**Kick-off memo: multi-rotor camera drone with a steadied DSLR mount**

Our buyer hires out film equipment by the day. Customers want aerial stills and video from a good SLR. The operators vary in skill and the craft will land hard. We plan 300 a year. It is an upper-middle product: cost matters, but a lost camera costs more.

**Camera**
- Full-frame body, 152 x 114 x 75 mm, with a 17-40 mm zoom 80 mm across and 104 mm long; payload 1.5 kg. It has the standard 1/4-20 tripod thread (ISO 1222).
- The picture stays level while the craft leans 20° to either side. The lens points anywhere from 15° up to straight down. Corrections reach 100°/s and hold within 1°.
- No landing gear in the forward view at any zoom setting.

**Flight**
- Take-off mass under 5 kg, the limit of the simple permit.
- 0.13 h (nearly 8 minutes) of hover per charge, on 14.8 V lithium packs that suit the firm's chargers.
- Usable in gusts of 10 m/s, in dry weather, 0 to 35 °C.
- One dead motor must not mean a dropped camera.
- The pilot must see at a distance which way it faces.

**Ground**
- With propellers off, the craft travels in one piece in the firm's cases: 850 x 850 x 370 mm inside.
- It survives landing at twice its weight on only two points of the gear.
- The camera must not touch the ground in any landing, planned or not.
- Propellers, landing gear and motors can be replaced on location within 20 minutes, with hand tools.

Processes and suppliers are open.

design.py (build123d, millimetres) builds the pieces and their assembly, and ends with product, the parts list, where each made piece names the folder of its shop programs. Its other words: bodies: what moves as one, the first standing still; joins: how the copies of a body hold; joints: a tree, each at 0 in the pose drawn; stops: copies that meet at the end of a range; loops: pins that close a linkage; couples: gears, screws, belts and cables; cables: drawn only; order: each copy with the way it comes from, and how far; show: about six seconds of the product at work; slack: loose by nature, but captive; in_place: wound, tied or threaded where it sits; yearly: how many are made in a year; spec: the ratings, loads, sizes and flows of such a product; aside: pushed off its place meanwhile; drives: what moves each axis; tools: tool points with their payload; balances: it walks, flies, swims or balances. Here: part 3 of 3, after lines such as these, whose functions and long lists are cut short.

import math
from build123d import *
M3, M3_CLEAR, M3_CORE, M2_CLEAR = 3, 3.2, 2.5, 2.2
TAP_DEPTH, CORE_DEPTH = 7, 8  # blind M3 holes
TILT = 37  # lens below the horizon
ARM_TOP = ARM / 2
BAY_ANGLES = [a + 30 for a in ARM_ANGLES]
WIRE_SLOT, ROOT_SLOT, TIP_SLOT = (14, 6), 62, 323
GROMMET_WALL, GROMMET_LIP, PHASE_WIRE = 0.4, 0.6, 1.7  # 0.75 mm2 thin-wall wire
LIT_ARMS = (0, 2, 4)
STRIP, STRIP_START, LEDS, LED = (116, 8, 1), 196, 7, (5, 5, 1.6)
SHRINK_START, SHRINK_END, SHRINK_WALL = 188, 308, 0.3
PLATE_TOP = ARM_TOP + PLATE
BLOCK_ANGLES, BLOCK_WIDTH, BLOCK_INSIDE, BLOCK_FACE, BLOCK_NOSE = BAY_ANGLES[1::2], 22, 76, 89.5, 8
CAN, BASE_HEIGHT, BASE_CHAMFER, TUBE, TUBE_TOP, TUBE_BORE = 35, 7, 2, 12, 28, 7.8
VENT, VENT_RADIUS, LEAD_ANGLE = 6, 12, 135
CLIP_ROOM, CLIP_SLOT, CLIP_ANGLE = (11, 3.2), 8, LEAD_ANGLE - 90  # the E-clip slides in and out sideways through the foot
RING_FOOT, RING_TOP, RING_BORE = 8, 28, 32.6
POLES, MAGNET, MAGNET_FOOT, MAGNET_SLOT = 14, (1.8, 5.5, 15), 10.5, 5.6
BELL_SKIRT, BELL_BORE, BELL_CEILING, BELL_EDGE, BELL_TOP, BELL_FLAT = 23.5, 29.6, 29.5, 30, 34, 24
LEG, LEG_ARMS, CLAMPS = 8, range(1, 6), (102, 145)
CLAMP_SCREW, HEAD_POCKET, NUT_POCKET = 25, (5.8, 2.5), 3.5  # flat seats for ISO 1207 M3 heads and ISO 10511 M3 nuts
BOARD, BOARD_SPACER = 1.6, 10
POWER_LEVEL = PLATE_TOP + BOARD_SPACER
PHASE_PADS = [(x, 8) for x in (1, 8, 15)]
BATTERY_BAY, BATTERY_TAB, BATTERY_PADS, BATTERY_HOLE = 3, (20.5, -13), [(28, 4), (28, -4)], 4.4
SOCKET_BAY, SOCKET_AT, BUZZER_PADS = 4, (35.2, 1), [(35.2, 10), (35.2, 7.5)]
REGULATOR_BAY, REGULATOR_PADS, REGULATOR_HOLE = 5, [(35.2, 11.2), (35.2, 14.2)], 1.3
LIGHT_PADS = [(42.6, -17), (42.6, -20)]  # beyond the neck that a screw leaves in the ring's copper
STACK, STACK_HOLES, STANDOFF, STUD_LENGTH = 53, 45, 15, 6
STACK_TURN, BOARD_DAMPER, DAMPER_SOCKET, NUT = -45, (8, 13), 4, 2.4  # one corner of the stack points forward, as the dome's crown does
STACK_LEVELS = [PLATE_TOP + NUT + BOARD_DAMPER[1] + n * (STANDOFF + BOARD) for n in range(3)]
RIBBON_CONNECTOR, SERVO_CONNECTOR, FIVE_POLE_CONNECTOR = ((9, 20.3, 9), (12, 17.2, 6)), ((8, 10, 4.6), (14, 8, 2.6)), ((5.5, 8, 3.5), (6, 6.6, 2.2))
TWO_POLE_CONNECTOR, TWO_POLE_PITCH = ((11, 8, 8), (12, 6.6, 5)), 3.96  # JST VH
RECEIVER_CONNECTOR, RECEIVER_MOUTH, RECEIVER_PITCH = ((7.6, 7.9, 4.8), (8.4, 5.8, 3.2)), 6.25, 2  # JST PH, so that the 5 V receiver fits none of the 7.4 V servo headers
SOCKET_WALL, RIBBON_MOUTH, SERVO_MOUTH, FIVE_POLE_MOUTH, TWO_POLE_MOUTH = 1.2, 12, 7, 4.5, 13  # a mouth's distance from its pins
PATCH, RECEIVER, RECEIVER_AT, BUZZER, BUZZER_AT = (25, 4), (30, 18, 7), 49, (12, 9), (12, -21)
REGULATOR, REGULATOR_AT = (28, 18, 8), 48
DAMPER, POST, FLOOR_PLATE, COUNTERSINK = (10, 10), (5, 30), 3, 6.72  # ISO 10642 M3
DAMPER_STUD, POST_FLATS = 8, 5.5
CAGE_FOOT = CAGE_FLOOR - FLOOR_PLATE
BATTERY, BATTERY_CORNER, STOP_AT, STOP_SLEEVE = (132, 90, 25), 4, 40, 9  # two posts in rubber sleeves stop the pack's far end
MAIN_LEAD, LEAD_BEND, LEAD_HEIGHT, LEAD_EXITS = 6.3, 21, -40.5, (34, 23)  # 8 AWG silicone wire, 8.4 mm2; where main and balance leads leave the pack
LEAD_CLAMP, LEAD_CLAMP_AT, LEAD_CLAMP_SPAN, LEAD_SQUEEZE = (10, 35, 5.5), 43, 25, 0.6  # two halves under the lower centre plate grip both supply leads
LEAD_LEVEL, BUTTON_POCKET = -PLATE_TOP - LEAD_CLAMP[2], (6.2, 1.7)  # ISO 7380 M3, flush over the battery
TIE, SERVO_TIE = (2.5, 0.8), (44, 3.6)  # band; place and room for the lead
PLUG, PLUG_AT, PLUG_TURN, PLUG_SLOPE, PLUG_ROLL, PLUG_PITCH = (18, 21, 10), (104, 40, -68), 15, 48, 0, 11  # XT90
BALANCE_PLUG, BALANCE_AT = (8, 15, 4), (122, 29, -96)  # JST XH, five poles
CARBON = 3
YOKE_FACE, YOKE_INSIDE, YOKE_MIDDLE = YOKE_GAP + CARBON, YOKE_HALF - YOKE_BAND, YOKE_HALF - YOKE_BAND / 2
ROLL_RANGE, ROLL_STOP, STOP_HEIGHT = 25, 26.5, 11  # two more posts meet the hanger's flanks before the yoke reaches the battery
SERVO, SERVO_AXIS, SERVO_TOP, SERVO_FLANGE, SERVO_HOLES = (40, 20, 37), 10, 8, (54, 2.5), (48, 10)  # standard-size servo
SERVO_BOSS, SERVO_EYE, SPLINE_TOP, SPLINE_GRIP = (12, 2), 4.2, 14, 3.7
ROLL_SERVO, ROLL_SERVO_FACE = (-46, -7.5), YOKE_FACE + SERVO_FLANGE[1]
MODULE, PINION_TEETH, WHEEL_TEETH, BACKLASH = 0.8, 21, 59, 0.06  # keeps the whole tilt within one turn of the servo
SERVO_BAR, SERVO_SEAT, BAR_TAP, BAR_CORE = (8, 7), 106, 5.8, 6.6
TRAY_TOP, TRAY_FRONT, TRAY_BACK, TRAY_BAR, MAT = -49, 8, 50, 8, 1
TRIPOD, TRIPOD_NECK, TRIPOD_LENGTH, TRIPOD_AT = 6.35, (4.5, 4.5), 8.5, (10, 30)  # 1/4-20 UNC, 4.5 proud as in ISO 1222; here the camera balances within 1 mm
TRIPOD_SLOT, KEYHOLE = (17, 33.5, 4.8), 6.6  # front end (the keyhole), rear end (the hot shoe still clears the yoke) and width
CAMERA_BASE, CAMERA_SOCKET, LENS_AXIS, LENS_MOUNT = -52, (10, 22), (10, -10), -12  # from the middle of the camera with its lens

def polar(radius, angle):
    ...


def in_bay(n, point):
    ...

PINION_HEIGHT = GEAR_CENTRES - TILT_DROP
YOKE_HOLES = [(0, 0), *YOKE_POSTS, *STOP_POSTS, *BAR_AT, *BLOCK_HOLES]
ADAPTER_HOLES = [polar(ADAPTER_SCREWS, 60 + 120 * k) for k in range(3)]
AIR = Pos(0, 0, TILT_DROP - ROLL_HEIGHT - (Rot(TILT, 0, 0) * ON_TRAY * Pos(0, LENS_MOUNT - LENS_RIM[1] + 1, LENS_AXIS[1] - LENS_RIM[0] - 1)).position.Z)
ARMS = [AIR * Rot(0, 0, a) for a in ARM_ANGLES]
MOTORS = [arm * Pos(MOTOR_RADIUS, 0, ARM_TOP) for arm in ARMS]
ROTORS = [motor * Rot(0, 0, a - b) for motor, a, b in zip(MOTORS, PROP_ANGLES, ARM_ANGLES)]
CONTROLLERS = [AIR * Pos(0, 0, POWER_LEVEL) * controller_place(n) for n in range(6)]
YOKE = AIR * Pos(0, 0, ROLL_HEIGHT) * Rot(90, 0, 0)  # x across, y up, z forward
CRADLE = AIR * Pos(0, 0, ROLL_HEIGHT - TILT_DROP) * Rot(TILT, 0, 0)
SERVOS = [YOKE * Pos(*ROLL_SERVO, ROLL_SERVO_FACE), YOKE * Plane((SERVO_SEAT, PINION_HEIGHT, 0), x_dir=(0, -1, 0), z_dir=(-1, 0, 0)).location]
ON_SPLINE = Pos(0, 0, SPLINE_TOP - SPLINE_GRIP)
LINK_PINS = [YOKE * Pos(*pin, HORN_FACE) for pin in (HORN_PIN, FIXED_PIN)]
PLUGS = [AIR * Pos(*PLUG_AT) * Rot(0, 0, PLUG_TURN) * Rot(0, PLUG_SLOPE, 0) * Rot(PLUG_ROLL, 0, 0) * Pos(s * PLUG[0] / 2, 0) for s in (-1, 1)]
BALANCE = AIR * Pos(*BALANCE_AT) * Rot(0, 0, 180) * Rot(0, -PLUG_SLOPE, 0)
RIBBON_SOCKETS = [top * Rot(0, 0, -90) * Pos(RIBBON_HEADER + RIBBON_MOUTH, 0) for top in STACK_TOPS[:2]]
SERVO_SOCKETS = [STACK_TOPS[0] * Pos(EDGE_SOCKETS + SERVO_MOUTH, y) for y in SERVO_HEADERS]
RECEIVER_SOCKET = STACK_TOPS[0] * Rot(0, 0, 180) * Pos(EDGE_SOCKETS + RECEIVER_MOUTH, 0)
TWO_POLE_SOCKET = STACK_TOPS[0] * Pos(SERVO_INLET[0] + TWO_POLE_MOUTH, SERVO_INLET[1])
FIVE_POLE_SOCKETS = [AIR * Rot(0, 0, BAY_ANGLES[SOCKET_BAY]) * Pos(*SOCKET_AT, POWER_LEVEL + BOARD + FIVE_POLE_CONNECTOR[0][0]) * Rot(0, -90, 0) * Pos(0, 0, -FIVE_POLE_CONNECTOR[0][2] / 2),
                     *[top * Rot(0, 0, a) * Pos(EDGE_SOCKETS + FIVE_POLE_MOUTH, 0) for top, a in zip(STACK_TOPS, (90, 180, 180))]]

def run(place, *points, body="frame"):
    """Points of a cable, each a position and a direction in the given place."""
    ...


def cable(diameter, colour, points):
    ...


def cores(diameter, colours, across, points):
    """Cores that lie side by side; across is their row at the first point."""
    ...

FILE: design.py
DOWNWARD, UPWARD, OUTWARD, INWARD = (0, 0, -1), (0, 0, 1), (1, 0, 0), (-1, 0, 0)
TWO_CORES, SERVO_CORES, FIVE_CORES = ("red", "black"), ("brown", "red", "orange"), ("red", "black", "white", "yellow", "green")


def at_plug(place, size, heading, across=0):
    """The end of a lead in the back of its plug."""
    (depth, _, height), (length, _, _) = size
    return run(place, ((SOCKET_WALL - depth + length, across, height / 2), heading))


def at_contacts(place, size, poles, pitch):
    """An end for each core, from pole 1 on."""
    return [at_plug(place, size, INWARD, pitch * (k - (poles - 1) / 2)) for k in range(poles)]


def phase_wire(n, k):
    """From the controller's pad into the arm, out under its tip and up into the motor."""
    pad = 2 - k if n % 2 else k  # two phases change places on rotors 2, 4 and 6, which turn anticlockwise
    lane, lead = PHASE_WIRE * (pad - 1), PHASE_WIRE * (k - 1)
    points = run(CONTROLLERS[n], ((*PHASE_PADS[pad], BOARD), DOWNWARD))
    if n % 2 == 0:  # these pads lie over the top plate: the wires stay high until they are past its rim
        points += run(ARMS[n], ((47 - lane * 0.9, 18 - lane * 0.7, 10.6 - lane / 4), (1.5, -1, 0.25)), ((58.4 - lane / 3, 13 - lane, 6.3 + lane * 0.4), (0.85, -1, -2)))
    points += run(ARMS[n], ((ROOT_SLOT - 1.5 * (n % 2), ARM_TOP, lane), (0.8, -1, 0)), ((ROOT_SLOT + 11, -1, lane), OUTWARD), ((TIP_SLOT - 50, -1, lane), OUTWARD),
                  ((TIP_SLOT - 10, lead, 1), OUTWARD), ((TIP_SLOT + 2, lead, -ARM_TOP), (1, 0, -1.3)), ((TIP_SLOT + 9 - lead, 8, -13), (0.3, 1, 0)),
                  ((TIP_SLOT + 7 - lead, 18 - lead / 3, -2), (-0.1, 0.1, 1)))
    return points + run(MOTORS[n] * Rot(0, 0, LEAD_ANGLE), ((CAN / 2, lead, 4), (-1, 0, 0.15)), ((11, lead * 0.8, RING_FOOT + 0.5), (-0.5, 0, 1)))


def light_lead(n, k):
    """From the power board, through the arm, to the outer end of the strip."""
    (x, y), lane = LIGHT_PADS[k], 1.1 * k - 0.55
    return (run(ARMS[n] * Rot(0, 0, 30), ((x, y, POWER_LEVEL + BOARD / 2), DOWNWARD), ((x + 6, y, POWER_LEVEL - 3.8), OUTWARD))
            + run(ARMS[n], ((62.5, 11.5 - lane, 7 + lane), (0.3, -0.1, -1)), ((ROOT_SLOT + 3.5, ARM_TOP, lane), (0.8, -1, 0)), ((ROOT_SLOT + 14, 2.2, lane), OUTWARD),
                  ((TIP_SLOT - 55, 2.2, lane), OUTWARD), ((TIP_SLOT - 14, lane, -2), OUTWARD), ((TIP_SLOT - 3.5, lane, -ARM_TOP), (0.5, 0, -1)),
                  ((TIP_SLOT - 6.5, 2 * lane, -12.5), INWARD), ((STRIP_START + STRIP[0] - 1.5, 4 * lane, -ARM_TOP - STRIP[2]), (-0.3, 0, 1))))


def ending(pair, ends):
    """Cores that part at last, each to its own terminal."""
    return [{**core, "through": core["through"] + end} for core, end in zip(pair, ends)]


def plug_pins(half, x, heading):
    return [run(PLUGS[half], ((x, s * PLUG_PITCH / 2, 0), heading), body="plug") for s in (-1, 1)]


def battery_leads():
    """From the pack to its plug."""
    return ending(cores(MAIN_LEAD, TWO_CORES, (0, 1, 0), run(AIR, ((BATTERY[0] / 2, LEAD_EXITS[0], LEAD_HEIGHT), OUTWARD))), plug_pins(0, -PLUG[0] / 2, OUTWARD))


def supply_leads():
    """From the power board down through the hub, through the clamp under it and in a loop to the plug; close together, so that their fields cancel."""
    bay, pad, level = AIR * Rot(0, 0, BAY_ANGLES[BATTERY_BAY]), BATTERY_PADS[0][0], LEAD_LEVEL
    bend = [((pad - LEAD_BEND + x, 0, level + LEAD_BEND - z), (-z, 0, -x)) for x, z in (polar(LEAD_BEND, a) for a in (0, 45, 90))]
    points = run(bay, *bend) + run(AIR, ((16, -5.2, level), OUTWARD), ((26.5, -2.6, level), (*polar(1, 28), 0)),
                                   *[((LEAD_CLAMP_AT + s * (LEAD_CLAMP[0] / 2 + 1), 0, level), OUTWARD) for s in (-1, 1)],
                                   ((66, 0, level - 0.5), (1, -0.05, -0.08)), ((105, -7, -25), (1, -0.1, -0.6)), ((158, -11, -74), (0.5, 0.45, -1)),
                                   ((158, 26, -101), (-0.7, 1, -0.3)))
    pair = ending(cores(MAIN_LEAD, TWO_CORES, (*polar(1, BAY_ANGLES[BATTERY_BAY] - 90), 0), points), plug_pins(1, PLUG[0] / 2, INWARD))
    return [{**core, "through": run(bay, ((*pad, POWER_LEVEL), DOWNWARD)) + core["through"]} for core, pad in zip(pair, BATTERY_PADS)]


def balance_lead():
    """The pack's four cells are charged through this; in flight it hangs free."""
    return (run(AIR, ((BATTERY[0] / 2, LEAD_EXITS[1], LEAD_HEIGHT), OUTWARD), ((78, 25, -54), (0.6, 0.15, -1)), ((124, 29, -114), (1, 0, -1.1)), ((133, 29, -115), (1, 0, 0.9)), ((133, 29, -107), (-1, 0, 1)))
            + run(BALANCE, ((-BALANCE_PLUG[0] / 2, 0, 0), OUTWARD), body="balance plug"))


def regulator_leads():
    """One pair back under a controller to the power board, and one over it to the flight controller."""
    end, level, low = REGULATOR_AT + REGULATOR[0] / 2, REGULATOR[2] / 2 - ARM_TOP, POWER_LEVEL - 5
    inlet = run(AIR, ((end, 3, level), OUTWARD), ((end + 7.5, 8, level + 6.5), (0, 0.9, 1)), ((end, 13, low), (-1, 0.1, 0)), ((43.5, 12.7, low - 1.5), INWARD))
    outlet = run(AIR, ((end, -4, level), OUTWARD), ((end + 7.5, -6, level + 8), (0, -0.2, 1)), ((end + 7.5, -11, 21), (-0.2, -0.6, 1)), ((58, -26, 28), (-1, -0.6, 0)))
    return (ending(cores(PHASE_WIRE, TWO_CORES, (0, 1, 0), inlet), [run(AIR, ((*in_bay(REGULATOR_BAY, pad), POWER_LEVEL), UPWARD)) for pad in REGULATOR_PADS])
            + ending(cores(PHASE_WIRE, TWO_CORES, (0, 1, 0), outlet), at_contacts(TWO_POLE_SOCKET, TWO_POLE_CONNECTOR, 2, TWO_POLE_PITCH)))


def receiver_lead():
    """Brown, red and orange go to minus, 5 V and signal."""
    points = run(AIR, ((-RECEIVER[0] / 2 - RECEIVER_AT, 0, RECEIVER[2] / 2 - ARM_TOP), INWARD), ((-70.5, 1, 6), UPWARD), ((-65, 12, 26), (0.5, 0.8, 0.5)), ((-42, 35, 29), (1, 0.2, 0)))
    return ending(cores(1.1, SERVO_CORES, (0, -1, 0), points), at_contacts(RECEIVER_SOCKET, RECEIVER_CONNECTOR, 3, RECEIVER_PITCH))


def aerial(side):
    # The receiver's two aerials stand square to each other, clear of the hub
    return run(AIR, ((-RECEIVER_AT - RECEIVER[0] / 2, 6 * side, RECEIVER[2] / 2 - ARM_TOP), INWARD), ((-70, 8 * side, -7), (-0.4, 0.3 * side, -1)),
               ((-77, 13 * side, -15), (-1, side, -0.8)), ((-105, 41 * side, -37), (-1, side, -0.8)))


def servo_lead(k):
    """From the flight controller over the ring, down behind the cage, with slack at the roll axis."""
    top, lane = STACK_LEVELS[0] + BOARD, 5 * k
    points = at_plug(SERVO_SOCKETS[k], SERVO_CONNECTOR, OUTWARD)
    points += run(SERVO_SOCKETS[k], ((15 + lane, 6, 8 + lane), (0.3, 1, 0.6)))
    points += run(AIR, ((45, 0, top + 12 + lane), (0, 1, 0)), ((37, 30, top + 13 + lane), (-0.4, 1, 0)), ((25 + lane, 59 - lane / 2, top + 10), (-0.3, 1, -0.5)),
                  ((20 + lane, 66, 12), DOWNWARD), ((20 + lane, 66, CAGE_FOOT), DOWNWARD), ((12 + lane, 58, -76), (-0.4, -0.7, -0.5)))
    if k == 0:
        return points + run(YOKE, ((-6, -8, -32), (-0.5, -0.4, 0.8)), ((-16, -14, -13), (-0.6, 0, 0.8)), ((ROLL_SERVO[0] + SERVO_AXIS, -12, -4), INWARD), body="yoke")
    return points + run(YOKE, ((18, 2, -30), (1, 0, 0.8)), ((SERVO_TIE[0], 0, -YOKE_FACE - SERVO_TIE[1] / 2), (1, 0, -0.1)), ((84, 2, -23), (1, -0.2, 0)), ((120, -12, -19), (1, -0.8, 0.6)),
                        ((SERVO_SEAT + 22, PINION_HEIGHT + SERVO[0] - SERVO_AXIS, 0), (0, -1, 0)), body="yoke")


def stack_cable(sockets, size):
    """A loop from one board's plug to the next."""
    (depth, _, height), (length, _, _) = size
    rise = STANDOFF + BOARD
    return at_plug(sockets[0], size, OUTWARD) + run(sockets[0], ((length - depth + rise / 2, 0, (height + rise) / 2), UPWARD)) + at_plug(sockets[1], size, INWARD)


def buzzer_lead(k):
    x, y = in_bay(SOCKET_BAY, BUZZER_PADS[k])
    return run(AIR, ((BUZZER_AT[0], BUZZER_AT[1] + BUZZER[0] / 2, PLATE_TOP + 3 + 2 * k), (0, 1, 0)), ((16, 5, PLATE_TOP + 3 + 2 * k), (0, 1, 0)),
               ((x + 1, y - 7, PLATE_TOP + 4), (-0.3, 1, 0)), ((x, y, POWER_LEVEL + BOARD / 2), UPWARD))


CABLES = [
    *[cable(PHASE_WIRE, colour, phase_wire(n, k)) for n in range(6) for k, colour in enumerate(("grey", "blue", "black"))],
    *battery_leads(), *supply_leads(), *regulator_leads(),
    *cores(1.2, ["red"] + ["white"] * 3 + ["black"], (0, 1, 0), balance_lead()),
    *[cable(1, colour, buzzer_lead(k)) for k, colour in enumerate(TWO_CORES)],
    *[cable(0.8, colour, light_lead(n, k)) for n in LIT_ARMS for k, colour in enumerate(TWO_CORES)],
    *[core for k in range(2) for core in cores(1.1, SERVO_CORES, (*polar(1, STACK_TURN - 90), 0), servo_lead(k))],
    *cores(1.2, ["light grey"] * 10, (*polar(1, STACK_TURN), 0), stack_cable(RIBBON_SOCKETS, RIBBON_CONNECTOR)),
    *cores(1, FIVE_CORES, (*polar(1, STACK_TURN - 90), 0), stack_cable(FIVE_POLE_SOCKETS[2:], FIVE_POLE_CONNECTOR)),
    *cores(1, FIVE_CORES, (*polar(1, 150), 0), at_plug(FIVE_POLE_SOCKETS[0], FIVE_POLE_CONNECTOR, OUTWARD)
           + run(FIVE_POLE_SOCKETS[1], ((14, 8.5, 9.5), (1, -0.2, 0)), ((20, 4, 4.5), (0, -0.5, -1)), ((14, 0.5, 0), (-1, -0.2, 0)))
           + at_plug(FIVE_POLE_SOCKETS[1], FIVE_POLE_CONNECTOR, INWARD)),
    *receiver_lead(),
    *[cable(1.2, "grey", aerial(side)) for side in (-1, 1)],
]


# ---------------------------------------------------------------- product

def each(name, count, first=0):
    return [f"{name}-{first + k + 1}" for k in range(count)]


def made(folder, material, finish, **more):
    return {"folder": folder, "material": material, "finish": finish, **more}


def bought(name, finish, material, grams, **more):
    return {"bought": name, "finish": finish, "material": material, "grams": grams, **more}


def thread(male, diameter, pitch, start, end):
    return {"male": male, "d": diameter, "pitch": pitch, "from": list(start), "to": list(end)}


def m3(start, end, male=False):
    return thread(male, M3, 0.5, start, end)


def studs(height, length=STUD_LENGTH):
    return [m3((0, 0, 0), (0, 0, -length), True), m3((0, 0, height), (0, 0, height + length), True)]


def where(place):
    return list(place.position)


def way(place, *direction):
    return run(place, ((0, 0, 0), direction))[0][2]


def put(copies, direction=UPWARD, travel=40, place=AIR, **more):
    return {"put": [copies] if isinstance(copies, str) else copies, "from": way(place, *direction), "travel": travel, **more}


def moves(place, *steps):
    return [[math.hypot(*step) * v for v in way(place, *step)] for step in steps]


def group(name, *steps):
    return {"group": name, "steps": list(steps)}


def bearing(kind, *numbers):
    return [f"{kind} bearing {ring} ring-{n}" for n in numbers for ring in ("outer", "inner")]


def magnets(n):
    return [copy for name in ("Rotor magnet", "Reversed rotor magnet") for copy in each(name, POLES // 2, POLES // 2 * n)]


def rotor_copies(n):
    single = [f"{name}-{n + 1}" for name in ("Motor shaft", "Shaft shim", "Shaft clip", "Bell", "Grub screw", "Flux ring", "Adapter", "Cone washer", "Propeller nut")]
    return single + [PROPELLERS[n]] + magnets(n) + each("Adapter screw", 3, 3 * n) + each("Motor bearing inner ring", 2, 2 * n)


def motor_joins(n):
    k = n + 1
    return [[f"Stator-{k}", f"Motor base-{k}", "glue"], [f"Flux ring-{k}", f"Bell-{k}", "glue"],
            *[[magnet, f"Flux ring-{k}", "glue"] for magnet in magnets(n)], [f"Motor shaft-{k}", f"Bell-{k}", "press"],
            *[[ring, f"Motor base-{k}", "press"] for ring in each("Motor bearing outer ring", 2, 2 * n)],
            [f"Shaft clip-{k}", f"Motor shaft-{k}", "snap"]]


def motor_steps(n):
    k, rotor = n + 1, ROTORS[n]
    light = [put(f"Light strip-{n // 2 + 1}", DOWNWARD), put(f"Light sleeve-{n // 2 + 1}", INWARD, SHRINK_END, ARMS[n])] if n in LIT_ARMS else []
    # The finished bell is balanced on its shaft with a dab of epoxy, and so is each propeller
    return [group(f"bell {k}", {"put": [f"Bell-{k}"]}, put(f"Motor shaft-{k}", DOWNWARD), put(f"Grub screw-{k}", OUTWARD, 25, rotor),
                  put(f"Flux ring-{k}", DOWNWARD), put(magnets(n), DOWNWARD), put(f"Adapter-{k}"), put(each("Adapter screw", 3, 3 * n))),
            group(f"motor {k}", {"put": [f"Motor base-{k}"]}, put(bearing("Motor", 2 * k - 1), DOWNWARD), put(bearing("Motor", 2 * k)),
                  put([f"Stator-{k}", f"Winding-{k}"]), put(f"@bell {k}"), put(f"Shaft shim-{k}", DOWNWARD),
                  put(f"Shaft clip-{k}", (*polar(1, CLIP_ANGLE), 0), 25, MOTORS[n])),
            group(f"arm {k}", {"put": [ARM_COPIES[n]]}, *light, put(f"Grommet-{2 * k - 1}", (0, 1, 0), 10, ARMS[n]), put(f"Grommet-{2 * k}", DOWNWARD, 10),
                  put(f"@motor {k}"), put(each("Motor screw", 2, 2 * n), DOWNWARD))]


def leg_steps(n):
    return [group(f"leg {n}", {"put": [f"Leg-{n}"]}, put(f"Clamp saddle-{2 * n - 1}", DOWNWARD, 260),
                  {"put": [f"Clamp saddle-{2 * n}"], "path": moves(ARMS[n], (0, 0, -2), (30, 0, 0), (0, 0, 40))}, put(each("Clamp nut", 4, 4 * n - 4), DOWNWARD, 260), put(f"Sole-{n}", DOWNWARD)),
            {"put": [f"@leg {n}"], "path": moves(ARMS[n], (0, 0, -20), (400, 0, 0))}]


ALUMINIUM, LAMINATE = "aluminium 6061-T6", "phenolic laminate"
BLACK, BLACK_METAL, WEAVE = "black plastic", "#1b1b1e anodised", "#2b2d2c plastic"
SERVO_NAME = "digital servo 7.4 V, 3 A and 2.5 N m stalled, 1 N m steady, standard size, metal gears, 360 degrees, splined output"
STATOR_NAME = "wound outrunner motor stator 2814, 12 slots, 770 rpm/V, 14.8 V 20 A"
CAMERA_NAME = "full-frame DSLR camera with 17-40 mm lens, on its own 7.2 V battery"
ARM_COPIES = ["Front arm-1"] + each("Arm", 5)
PROPELLERS = [f"{'Anticlockwise' if n % 2 else 'Clockwise'} propeller-{n // 2 + 1}" for n in range(6)]
SOCKETS = {"Power board-1": ["Five-pole socket-1"], "Flight controller-1": ["Five-pole socket-2", "Ribbon socket-1", "Two-pole socket-1", "Receiver socket-1", *each("Three-pole socket", 2)],
           "Navigation board-1": ["Five-pole socket-3", "Ribbon socket-2"], "Satellite board-1": ["Five-pole socket-4"]}
YOKE_SCREWS = len(YOKE_HOLES)
LEFT, RIGHT, FORWARD, BACKWARD = (-1, 0, 0), (1, 0, 0), (0, -1, 0), (0, 1, 0)

product = {
    "name": "Six-rotor camera drone with DSLR gimbal",
    "yearly": 300,
    "pieces": {
        "Front arm": made("arm", "aluminium 6063-T6", "#b3172f anodised"),
        "Arm": made("arm", "aluminium 6063-T6", BLACK_METAL),
        "Centre plate": made("centre_plate", "FR4", BLACK),
        "Hub ring": made("hub_ring", "FR4", BLACK),
        "Lead clamp": made("lead_clamp", LAMINATE, WEAVE),
        "Ring spacer": made("ring_spacer", ALUMINIUM, "aluminium"),
        "Dome block": made("dome_block", "acetal (POM)", BLACK),
        "Dome": made("dome", "ABS", "#2c3035 plastic"),
        "Leg": made("leg", "PA6-GF30", BLACK),
        "Clamp cap": made("clamp_cap", "PA6-GF30", BLACK),
        "Clamp saddle": made("clamp_saddle", "PA6-GF30", BLACK),
        "Clamp sleeve": made("clamp_sleeve", "brass C360", "brass"),
        "Motor base": made("motor_base", ALUMINIUM, BLACK_METAL),
        "Motor shaft": made("motor_shaft", "stainless steel 420", "stainless steel"),
        "Bell": made("bell", ALUMINIUM, BLACK_METAL, threads=[thread(False, 2, 0.4, (x, y, BELL_TOP), (x, y, BELL_CEILING)) for x, y in ADAPTER_HOLES]),
        "Flux ring": made("flux_ring", "mild steel S235", "blackened steel"),
        "Adapter": made("adapter", "aluminium 7075-T6", BLACK_METAL),
        "Cone washer": made("cone_washer", ALUMINIUM, BLACK_METAL),
        "Clockwise propeller": made("clockwise_propeller", "PA6-GF30", "#c9cbcd plastic"),
        "Anticlockwise propeller": made("anticlockwise_propeller", "PA6-GF30", "#c9cbcd plastic"),
        "Board spacer": made("board_spacer", ALUMINIUM, "aluminium"),
        "Power board": made("power_board", "FR4", BLACK),
        "Motor controller": made("motor_controller", "FR4", "red plastic"),
        "Flight controller": made("flight_controller", "FR4", "red plastic"),
        "Navigation board": made("navigation_board", "FR4", "red plastic"),
        "Satellite board": made("satellite_board", "FR4", BLACK),
        "Supply bridge": made("supply_bridge", "copper", "tin"),
        "Bus bridge": made("bus_bridge", "copper", "tin"),
        "Ring bridge": made("ring_bridge", "copper", "tin"),
        "Cage roof": made("cage_roof", LAMINATE, WEAVE),
        "Cage floor": made("cage_floor", ALUMINIUM, BLACK_METAL),
        "Post": made("post", ALUMINIUM, BLACK_METAL),
        "Corner post": made("corner_post", ALUMINIUM, BLACK_METAL),
        "Hanger": made("hanger", ALUMINIUM, "aluminium"),
        "Roll shaft": made("roll_shaft", "stainless steel 303", "stainless steel"),
        "Roll sleeve": made("roll_sleeve", ALUMINIUM, "aluminium"),
        "Bearing spacer": made("bearing_spacer", ALUMINIUM, "aluminium"),
        "Front yoke": made("front_yoke", ALUMINIUM, BLACK_METAL),
        "Rear yoke": made("rear_yoke", ALUMINIUM, BLACK_METAL),
        "Bearing block": made("bearing_block", ALUMINIUM, BLACK_METAL),
        "Gear block": made("gear_block", ALUMINIUM, BLACK_METAL),
        "Servo bar": made("servo_bar", ALUMINIUM, BLACK_METAL),
        "Servo horn": made("servo_horn", ALUMINIUM, "aluminium"),
        "Roll link": made("roll_link", LAMINATE, WEAVE),
        "Link bush": made("link_bush", "brass C360", "brass"),
        "Tilt pinion": made("tilt_pinion", "alloy steel 42CrMo4", "blackened steel"),
        "Tilt wheel": made("tilt_wheel", "aluminium 7075-T6", BLACK_METAL),
        "Stub shaft": made("stub_shaft", "aluminium 7075-T6", "aluminium"),
        "Cheek": made("cheek", ALUMINIUM, BLACK_METAL),
        "Tray": made("tray", ALUMINIUM, BLACK_METAL),
        "Tray bar": made("tray_bar", ALUMINIUM, BLACK_METAL),
        "Camera mat": made("camera_mat", "rubber", "black rubber"),
        "Stator": bought(STATOR_NAME, "steel", "steel", 34),
        "Winding": bought(STATOR_NAME, "copper", "copper", 24),
        "Rotor magnet": bought("neodymium arc magnet N45SH 15 x 5.5 x 1.8, north pole inside", "nickel", "neodymium", 1.1),
        "Reversed rotor magnet": bought("neodymium arc magnet N45SH 15 x 5.5 x 1.8, south pole inside", "nickel", "neodymium", 1.1),
        "Motor bearing outer ring": {"bought": "BEARING 684"},
        "Motor bearing inner ring": {"bought": "BEARING 684"},
        "Gimbal bearing outer ring": bought("flanged ball bearing F686ZZ 6 x 13 x 5", "steel", "steel", 2.2),
        "Gimbal bearing inner ring": bought("flanged ball bearing F686ZZ 6 x 13 x 5", "steel", "steel", 0.8),
        "Servo case": bought(SERVO_NAME, "#26262e plastic", "plastic", 58),
        "Servo output": bought(SERVO_NAME, "steel", "steel", 1.7, threads=[m3((0, 0, SPLINE_TOP), (0, 0, SPLINE_TOP - TAP_DEPTH))]),
        "Light strip": bought("LED strip 14.8 V 1 W, self-adhesive", "#e6dcff plastic", "plastic", 3),
        "Light sleeve": bought("clear adhesive-lined heat-shrink sleeve 19 x 120", "clear", "plastic", 1.6, flexible=True),
        "Sole": bought("self-adhesive rubber foot 11 x 7 x 2", "black rubber", "rubber", 0.1),
        "Clamp pad": bought("self-adhesive EPDM rubber pad 9 x 9 x 2, 60 Shore A", "black rubber", "rubber EPDM", 0.2),
        "Capacitor bed": bought("flexible epoxy resin for staking, 0.1 ml", "grey plastic", "epoxy resin", 0.1),
        "Capacitor": bought("hybrid polymer electrolytic capacitor 470uF 35V, 5 A ripple, radial leads at 5 pitch", BLACK, "aluminium", 2.2),
        "Servo regulator": bought("switching voltage regulator 14.8 V to 7.4 V 8 A, short-circuit proof", BLACK, "plastic", 12),
        "Patch antenna": bought("ceramic GPS patch antenna 25 x 25 x 4", "#e8c8b0 plastic", "ceramic", 9),
        "Radio receiver": bought("2.4 GHz radio receiver 5 V 0.3 W, with two wire aerials", BLACK, "plastic", 7),
        "Buzzer": bought("piezo buzzer 14.8 V 0.15 W", BLACK, "plastic", 2),
        # A flight pack has no cut-out, which would stop all six motors in the air: the buzzer warns of low voltage, and the charger balances it
        "Battery": bought("lithium-polymer battery pack 4S 14.8 V 6600 mAh 30C", "#35363a plastic", "plastic", 690),
        "Battery plug": bought("keyed two-pole battery connector XT90, 90 A, 120 A in bursts, plug and socket", "red plastic", "plastic", 7.5),
        "Balance plug": bought("keyed 5-pole balance plug JST XH 2.5 mm", "white plastic", "plastic", 0.4),
        **{f"Two-pole {half}": bought("keyed 2-pole connector 3.96 mm 10 A, header and plug", "white plastic", "plastic", 0.7) for half in ("socket", "plug")},
        **{f"Ribbon {half}": bought("keyed 10-pole ribbon connector 1 A, box header and plug", "grey plastic", "plastic", 1.2) for half in ("socket", "plug")},
        **{f"Three-pole {half}": bought("keyed 3-pole connector 2.54 mm 3 A, header and plug", BLACK, "plastic", 0.4) for half in ("socket", "plug")},
        **{f"Receiver {half}": bought("keyed 3-pole connector JST PH 2 mm 2 A, header and plug", "white plastic", "plastic", 0.2) for half in ("socket", "plug")},
        **{f"Five-pole {half}": bought("keyed 5-pole connector 1.25 mm 1 A, header and plug", "white plastic", "plastic", 0.1) for half in ("socket", "plug")},
        "Grommet": bought("oval rubber grommet for a 14 x 6 slot in 1 mm sheet", "black rubber", "rubber", 0.1),
        "Servo cable tie": bought("cable tie 2.5 x 100", BLACK, "PA6", 0.2),
        "Battery strap": bought("hook-and-loop strap 12 x 280", "black fabric", "fabric", 2),
        "End strap": bought("hook-and-loop strap 12 x 500", "black fabric", "fabric", 3.5),
        "Safety tie": bought("cable tie 2.5 x 100", BLACK, "PA6", 0.2),
        "Stop sleeve": bought("silicone rubber sleeve 5 x 9 x 30", "black rubber", "silicone", 1.5),
        "Battery pad": bought("self-adhesive rubber strip 8 x 3 x 50, ends skived", "black rubber", "rubber", 1.1),
        "Board damper": bought("rubber vibration damper 8 x 13, M3 stud and socket", "black rubber", "rubber", 2, threads=[m3((0, 0, 0), (0, 0, DAMPER_SOCKET)), studs(BOARD_DAMPER[1])[1]]),
        "Cage damper": bought("rubber vibration damper 10 x 10, two studs M3 x 8", "black rubber", "rubber", 2.7, threads=studs(DAMPER[1], DAMPER_STUD)),
        "Standoff": bought("nylon standoff M3 x 15, male-female", BLACK, "PA6", 0.5, threads=[m3((0, 0, 0), (0, 0, TAP_DEPTH)), studs(STANDOFF)[1]]),
        "Camera": bought(CAMERA_NAME, "#222326 plastic", "plastic", 920, threads=[thread(False, TRIPOD, 1.27, (*CAMERA_SOCKET, CAMERA_BASE), (*CAMERA_SOCKET, CAMERA_BASE + 7))]),
        "Lens": bought(CAMERA_NAME, "#1a1a1c plastic", "plastic", 500),
        "Front glass": bought(CAMERA_NAME, "#0d1418 plastic", "glass", 30),
        "Tripod screw": bought("captive D-ring camera screw 1/4-20 UNC x 8.5", "stainless steel", "stainless steel", 7, threads=[thread(True, TRIPOD, 1.27, (0, 0, -TRIPOD_NECK[1]), (0, 0, -TRIPOD_LENGTH))]),
        "Shaft shim": bought("shim washer 4 x 5.5 x 0.5", "steel", "steel", 0.04),
        "Shaft clip": {"bought": "DIN6799 3.2"},
        "Grub screw": {"bought": "ISO4026 M2.5x3"},
        "Adapter screw": {"bought": "ISO4762 M2x10"},
        "Propeller nut": {"bought": "ISO7040 M5", "finish": "blackened steel"},
        "Hub bolt": {"bought": "ISO7380 M3x20", "finish": "blackened steel"},
        "Clamp screw": bought("slotted cheese head screw ISO 1207 M3 x 25", "zinc steel", "steel", 1.4, threads=[m3((0, 0, 0), (0, 0, -CLAMP_SCREW), True)]),
        "Lead clamp screw": {"bought": "ISO7380 M3x16"},
        "Hanger screw": {"bought": "ISO10642 M3x8"},
        "Roll servo screw": {"bought": "ISO7380 M3x10"},
        "Stub washer": {"bought": "ISO7089 M3"},
        **{f"{use} screw": {"bought": "ISO7380 M3x6"} for use in ("Motor", "Spacer", "Controller", "Power board", "Stub")},
        **{f"{use} screw": {"bought": "ISO7380 M3x8"} for use in ("Roof", "Floor", "Damper", "Tilt servo", "Spline", "Link", "Wheel", "Cheek", "Tray")},
        **{f"{use} screw": {"bought": "ISO7380 M3x8", "finish": "blackened steel"} for use in ("Dome", "Yoke")},
        **{f"{use} nut": {"bought": "ISO10511 M3"} for use in ("Hub", "Clamp", "Cage", "Roll servo")},
        "Damper nut": {"bought": "ISO4032 M3"},  # the damper on top of it locks it
        "Stack nut": bought("nylon nut M3", BLACK, "PA6", 0.1, threads=[m3((0, 0, 0), (0, 0, NUT))]),
    },
    "bodies": {
        "frame": ["Front arm-1"],
        **{f"rotor {n + 1}": rotor_copies(n) for n in range(6)},
        "yoke": ["Front yoke-1", "Rear yoke-1", "Servo cable tie-1", "Roll shaft-1", "Bearing spacer-1", *each("Roll sleeve", 2), *each("Post", 4, 6), *each("Yoke screw", 2 * YOKE_SCREWS),
                 "Bearing block-1", "Gear block-1", *each("Servo bar", 2), *each("Servo case", 2), *each("Roll servo screw", 4), *each("Roll servo nut", 4),
                 *each("Tilt servo screw", 4), *each("Gimbal bearing inner ring", 2), *each("Gimbal bearing outer ring", 2, 2)],
        "horn": ["Servo output-1", "Servo horn-1", "Spline screw-1", "Link bush-1", "Link screw-1"],
        "link": ["Roll link-1"],
        "plug": each("Battery plug", 2),
        "balance plug": ["Balance plug-1"],
        "pinion": ["Servo output-2", "Tilt pinion-1", "Spline screw-2"],
        "cradle": ["Tray-1", *each("Tray bar", 2), *each("Tray screw", 4), *each("Cheek", 2), *each("Cheek screw", 10), *each("Stub shaft", 2),
                   *each("Stub washer", 2), *each("Stub screw", 2), "Tilt wheel-1", *each("Wheel screw", 3), *each("Gimbal bearing inner ring", 2, 2),
                   "Camera mat-1", "Tripod screw-1", "Camera-1", "Lens-1", "Front glass-1"],
    },
    # Screws in tapped metal go in with thread-locking compound, which is not listed as a join
    "joins": [
        *[join for n in range(6) for join in motor_joins(n)],
        *[[f"Light strip-{k + 1}", ARM_COPIES[n], "glue"] for k, n in enumerate(LIT_ARMS)],
        *[[f"Light sleeve-{k + 1}", ARM_COPIES[n], "glue"] for k, n in enumerate(LIT_ARMS)],
        *[[f"Sole-{n}", f"Leg-{n}", "glue"] for n in LEG_ARMS],
        *[[f"Clamp pad-{k + 1}", f"Clamp cap-{k + 1}", "glue"] for k in range(10)],
        *[[f"Capacitor-{n + 1}", f"Motor controller-{n + 1}", "solder"] for n in range(6)],
        *[[f"Capacitor bed-{n + 1}", f"{held}-{n + 1}", "glue"] for n in range(6) for held in ("Capacitor", "Motor controller")],
        *[[f"{kind} bridge-{k + 1}", board, "solder"] for kind in ("Supply", "Bus") for k in range(12) for board in ("Power board-1", f"Motor controller-{k // 2 + 1}")],
        *[[bridge, "Power board-1", "solder"] for bridge in each("Ring bridge", 6)],
        *[[socket, board, "solder"] for board, sockets in SOCKETS.items() for socket in sockets],
        *[[f"Grommet-{k + 1}", ARM_COPIES[k // 2], "snap"] for k in range(12)],
        ["Patch antenna-1", "Satellite board-1", "solder"],
        ["Radio receiver-1", "Centre plate-1", "glue"], ["Servo regulator-1", "Centre plate-1", "glue"], ["Buzzer-1", "Centre plate-2", "glue"],  # foam tape
        *[[pad, "Cage floor-1", "glue"] for pad in each("Battery pad", 4)],
        *[[strap, held, "tie"] for strap in each("Battery strap", 2) for held in ("Battery-1", "Cage floor-1")],
        ["End strap-1", "Battery-1", "tie"],
        *[[tie, "Hub ring-1", "tie"] for tie in each("Safety tie", 4)],
        ["Servo cable tie-1", "Rear yoke-1", "tie"],
        *[[ring, "Hanger-1", "press"] for ring in each("Gimbal bearing outer ring", 2)],
        ["Gimbal bearing outer ring-3", "Bearing block-1", "press"], ["Gimbal bearing outer ring-4", "Gear block-1", "press"],
        ["Camera mat-1", "Tray-1", "glue"],
    ],
    "joints": [
        *[{"name": f"rotor {n + 1}", "type": "hinge", "on": "frame", "moves": f"rotor {n + 1}", "at": where(MOTORS[n] * Pos(0, 0, TUBE_TOP / 2)), "axis": [0, 0, 1]} for n in range(6)],
        {"name": "roll", "type": "hinge", "on": "frame", "moves": "yoke", "at": where(YOKE), "axis": [0, 1, 0], "range": [-ROLL_RANGE, ROLL_RANGE]},
        {"name": "tilt", "type": "hinge", "on": "yoke", "moves": "cradle", "at": where(CRADLE), "axis": [1, 0, 0], "range": [-23 - TILT, 98 - TILT]},
        {"name": "horn", "type": "hinge", "on": "yoke", "moves": "horn", "at": where(SERVOS[0] * ON_SPLINE), "axis": [0, 1, 0]},
        {"name": "link", "type": "hinge", "on": "horn", "moves": "link", "at": where(LINK_PINS[0] * Pos(0, 0, 2)), "axis": [0, 1, 0]},
        {"name": "pinion", "type": "hinge", "on": "yoke", "moves": "pinion", "at": where(SERVOS[1] * ON_SPLINE), "axis": [1, 0, 0]},
        {"name": "balance plug", "type": "hinge", "on": "frame", "moves": "balance plug", "at": where(BALANCE), "axis": way(BALANCE, *OUTWARD), "slack": True},
        {"name": "plug", "type": "hinge", "on": "frame", "moves": "plug", "at": where(PLUGS[0]), "axis": way(PLUGS[0], *OUTWARD), "slack": True},
    ],
    "stops": [{"joint": "roll", "at": s * ROLL_STOP, "between": [post, "Hanger-1"]} for s, post in ((1, "Post-9"), (-1, "Post-10"))],
    "loops": [{"between": ["link", "frame"], "at": where(LINK_PINS[1] * Pos(0, 0, 2)), "axis": [0, 1, 0]}],
    "couples": [{"follows": "pinion", "drive": "tilt", "ratio": -WHEEL_TEETH / PINION_TEETH, "between": ["Tilt pinion-1", "Tilt wheel-1"]}],
    "drives": [
        *[{"joint": f"rotor {n + 1}", "by": [f"Stator-{n + 1}", f"Flux ring-{n + 1}"], "rated": 0.2, "peak": 0.24, "speed": 43000} for n in range(6)],
        {"joint": "roll", "by": ["Servo case-1", "Servo output-1"], "rated": 1.7, "peak": 4, "speed": 150},  # horn and link give 1.7 to 2.7 : 1
        {"joint": "tilt", "by": ["Servo case-2", "Servo output-2"], "rated": 1.87, "peak": 5.6, "speed": 138},
    ],
    "tools": [{"on": "Tray-1", "at": where(CRADLE), "payload_kg": 1.5}],
    # The flight controller levels the camera before it lands, also on a lost link or a low pack.
    "balances": True,
    # Rail: 14.8 V, 20 A peak from each pair of fingers over two 1.8 mm2 supply bridges to a motor controller, which limits its own current;
    # three 0.75 mm2 phase wires in each arm reach its motor. The bus bridges and ring bridges carry only the two-wire bus.
    # Rail: 14.8 V, 0.1 A from the power board, fused 0.5 A, to each light strip, by a twin lead in the arm.
    # Rail: 14.8 V, 0.2 A, fused 0.75 A, to the buzzer and, with the two-wire bus, by the five-pole cable to the flight controller.
    # Rail: 14.8 V, 3.7 A at most, fused 5 A, by a 0.75 mm2 pair to the servo regulator.
    # Rail: 7.4 V, 6 A with both servos stalled, from that regulator by the two-pole plug to the flight controller's servo headers (three-core leads).
    # Rail: 5 V, 0.3 A from the flight controller's converter to its processor, the receiver (three-core lead, on a plug of its own series) and the navigation board (ribbon).
    # Rail: 3.3 V from the navigation board to the satellite board and its compass. Motors are sensorless; each servo has its own potentiometer.
    # There is no stop button: the motors stop by stick command.
    "cables": CABLES,
    "order": [
        *[step for n in range(6) for step in motor_steps(n)],
        group("top plate", {"put": ["Centre plate-2"]}, put(each("Board spacer", 9)), put(each("Spacer screw", 9), DOWNWARD),
              put(each("Board spacer", 2, 9), DOWNWARD), put(each("Spacer screw", 2, 9)),
              put(each("Damper screw", 2), DOWNWARD), put(each("Damper nut", 2)), put("Buzzer-1")),
        group("lower ring", {"put": ["Hub ring-1"]}, put(each("Cage damper", 4), DOWNWARD), put(each("Cage nut", 4)),
              put(each("Hub bolt", 18, 12), DOWNWARD), put(each("Ring spacer", 12) + each("Dome block", 3))),
        group("power ring", {"put": ["Power board-1"]}, put(each("Ring bridge", 6) + SOCKETS["Power board-1"]), put(each("Motor controller", 6)),
              put(each("Capacitor", 6)), {"put": each("Capacitor bed", 6), "in_place": "poured"}, put(each("Supply bridge", 12) + each("Bus bridge", 12))),
        # The lower plate stands on its bolts' heads, and each arm drops on two of them
        {"put": ["Centre plate-1"]}, put(each("Hub bolt", 12), DOWNWARD), put(["Radio receiver-1", "Servo regulator-1"]),
        *[put(f"@arm {n + 1}") for n in range(6)],
        put("@top plate"), put(each("Hub nut", 10) + each("Damper nut", 2, 2)),
        put("@lower ring", DOWNWARD), put("Hub ring-2", travel=60), put(each("Hub nut", 18, 10)),
        put(each("Board damper", 4)), put("@power ring"), put(each("Controller screw", 6) + each("Power board screw", 3)),
        put("Lead clamp-1", DOWNWARD), put("Lead clamp-2", DOWNWARD), put(each("Lead clamp screw", 2), DOWNWARD),

        *[step for board, holders in (("Flight controller-1", each("Standoff", 4)), ("Navigation board-1", each("Standoff", 4, 4)),
                                      ("Satellite board-1", each("Stack nut", 4) + ["Patch antenna-1"]))
          for step in (group(board, {"put": [board]}, put(SOCKETS[board])), put(f"@{board}"), put(holders))],
        *[{"put": [f"Ribbon plug-{k}"], "path": moves(place, (8.5, 0, 0), (0, 0, 40))} for k, place in enumerate(RIBBON_SOCKETS, 1)],
        *[put(f"{kind} plug-{k}", OUTWARD, 11, place)
          for kind, places in (("Three-pole", SERVO_SOCKETS), ("Five-pole", FIVE_POLE_SOCKETS), ("Two-pole", [TWO_POLE_SOCKET]), ("Receiver", [RECEIVER_SOCKET]))
          for k, place in enumerate(places, 1)],
        group("roof", {"put": ["Cage roof-1"]}, put(each("Post", 6), DOWNWARD), put(each("Roof screw", 6)), put(each("Stop sleeve", 2), DOWNWARD)),
        put("@roof", DOWNWARD), put(each("Corner post", 4), DOWNWARD), {"put": each("Safety tie", 4), "in_place": "tied"},
        group("hanger", {"put": ["Hanger-1"]}, put(bearing("Gimbal", 1), FORWARD), put("Roll shaft-1", BACKWARD),
              put("Bearing spacer-1", BACKWARD), put(bearing("Gimbal", 2), BACKWARD),
              put("Cage floor-1"), put(each("Hanger screw", 4)), put(each("Battery pad", 4)),
              put("Roll sleeve-1", FORWARD), put("Roll sleeve-2", BACKWARD)),
        put("@hanger", DOWNWARD), put(each("Floor screw", 10), DOWNWARD),
        *[group(f"cheek {k}", {"put": [f"Cheek-{k}"]}, put(f"Stub shaft-{k}", side), put(f"Tray bar-{k}", side), put(each("Cheek screw", 5, 5 * k - 5), inward),
                *([put("Tilt wheel-1", side), put(each("Wheel screw", 3), side)] if k == 2 else []))
          for k, side, inward in ((1, LEFT, RIGHT), (2, RIGHT, LEFT))],
        group("tilt servo", {"put": ["Servo case-2", "Servo output-2"]}, put(each("Servo bar", 2), LEFT), put(each("Tilt servo screw", 4), RIGHT)),
        group("block 1", {"put": ["Bearing block-1"]}, put(bearing("Gimbal", 3), RIGHT)),
        group("block 2", {"put": ["Gear block-1"]}, put(bearing("Gimbal", 4), LEFT), put("@tilt servo", RIGHT), put("Tilt pinion-1", LEFT), put("Spline screw-2", LEFT)),
        group("cradle", {"put": ["Tray-1"]}, put("@cheek 1", place=CRADLE), put("@cheek 2", place=CRADLE), put(each("Tray screw", 4), DOWNWARD, place=CRADLE),
              put("Camera mat-1", place=CRADLE),
              *[put(copy, side) for k, side in ((1, LEFT), (2, RIGHT)) for copy in (f"@block {k}", f"Stub washer-{k}", f"Stub screw-{k}")]),
        group("yoke", {"put": ["Front yoke-1"]}, put(["Servo case-1", "Servo output-1"], FORWARD, 50), put(each("Roll servo screw", 4), FORWARD),
              put(each("Roll servo nut", 4), BACKWARD), put("Servo horn-1", FORWARD), put("Spline screw-1", FORWARD),
              put(each("Post", 4, 6), BACKWARD), put("@cradle", BACKWARD, 120), put(each("Yoke screw", YOKE_SCREWS - 1, 1), FORWARD)),
        put("@yoke", FORWARD, 150), put("Yoke screw-1", FORWARD), put("Rear yoke-1", BACKWARD, 150), put(each("Yoke screw", YOKE_SCREWS, YOKE_SCREWS), BACKWARD),
        put(each("Link bush", 2), FORWARD), put("Roll link-1", FORWARD), put(each("Link screw", 2), FORWARD),
        *[step for n in LEG_ARMS for step in leg_steps(n)], put(each("Clamp sleeve", 20)),
        *[step for k in range(1, 11) for step in (group(f"cap {k}", {"put": [f"Clamp cap-{k}"]}, put(f"Clamp pad-{k}", DOWNWARD)), put(f"@cap {k}"))],
        put(each("Clamp screw", 20)),
        {"put": ["Servo cable tie-1"], "in_place": "tied"},
        put("Battery-1", RIGHT, 140), {"put": each("Battery strap", 2), "in_place": "tied"}, {"put": ["End strap-1"], "in_place": "tied"},
        put("Balance plug-1", DOWNWARD, 10), put("Battery plug-1", UPWARD, 20, PLUGS[0]), put("Battery plug-2", OUTWARD, 15, PLUGS[1]),
        # The screw goes in at the keyhole, and then hangs on its thread until the camera is on it
        {"put": ["Tripod screw-1"], "path": moves(CRADLE, (0, TRIPOD_SLOT[0] - TRIPOD_AT[1], 0), (0, 0, -20))},
        {"put": ["Camera-1", "Lens-1", "Front glass-1"], "path": moves(CRADLE, (0, 0, TRIPOD_LENGTH - TRIPOD_NECK[1] - MAT + 0.1), (0, -150, 0)),
         "aside": {"Tripod screw-1": moves(CRADLE, (0, 0, CARBON - TRIPOD_NECK[1]))[0]}},
        put("Dome-1", travel=80), *[put(f"Dome screw-{k + 1}", (*polar(1, a), 0), 20) for k, a in enumerate(BLOCK_ANGLES)],
        put(PROPELLERS), put(each("Cone washer", 6)), put(each("Propeller nut", 6)),
    ],
    "show": [
        {"move": {**{f"rotor {n + 1}": (1 if n % 2 else -1) * 1080 * step for n in range(6)}, **pose}, "seconds": 1.2, "steady": True, "light": True}
        for step, pose in enumerate(({"tilt": -20 - TILT}, {"roll": 22, "tilt": -TILT}, {"roll": -22, "tilt": -TILT}, {"roll": 0, "tilt": -TILT}, {"tilt": 0}), 1)
    ],
    "spec": {"grams": 4200, "volts": 14.8, "watts": 520, "run_hours": 0.13, "mates": [["Tripod screw-1", "1/4-20"]],  # mass estimated, with camera and battery
             "loads": [{"on": "Motor base-1", "newtons": 17, "way": [0, 0, 1]}]},
}
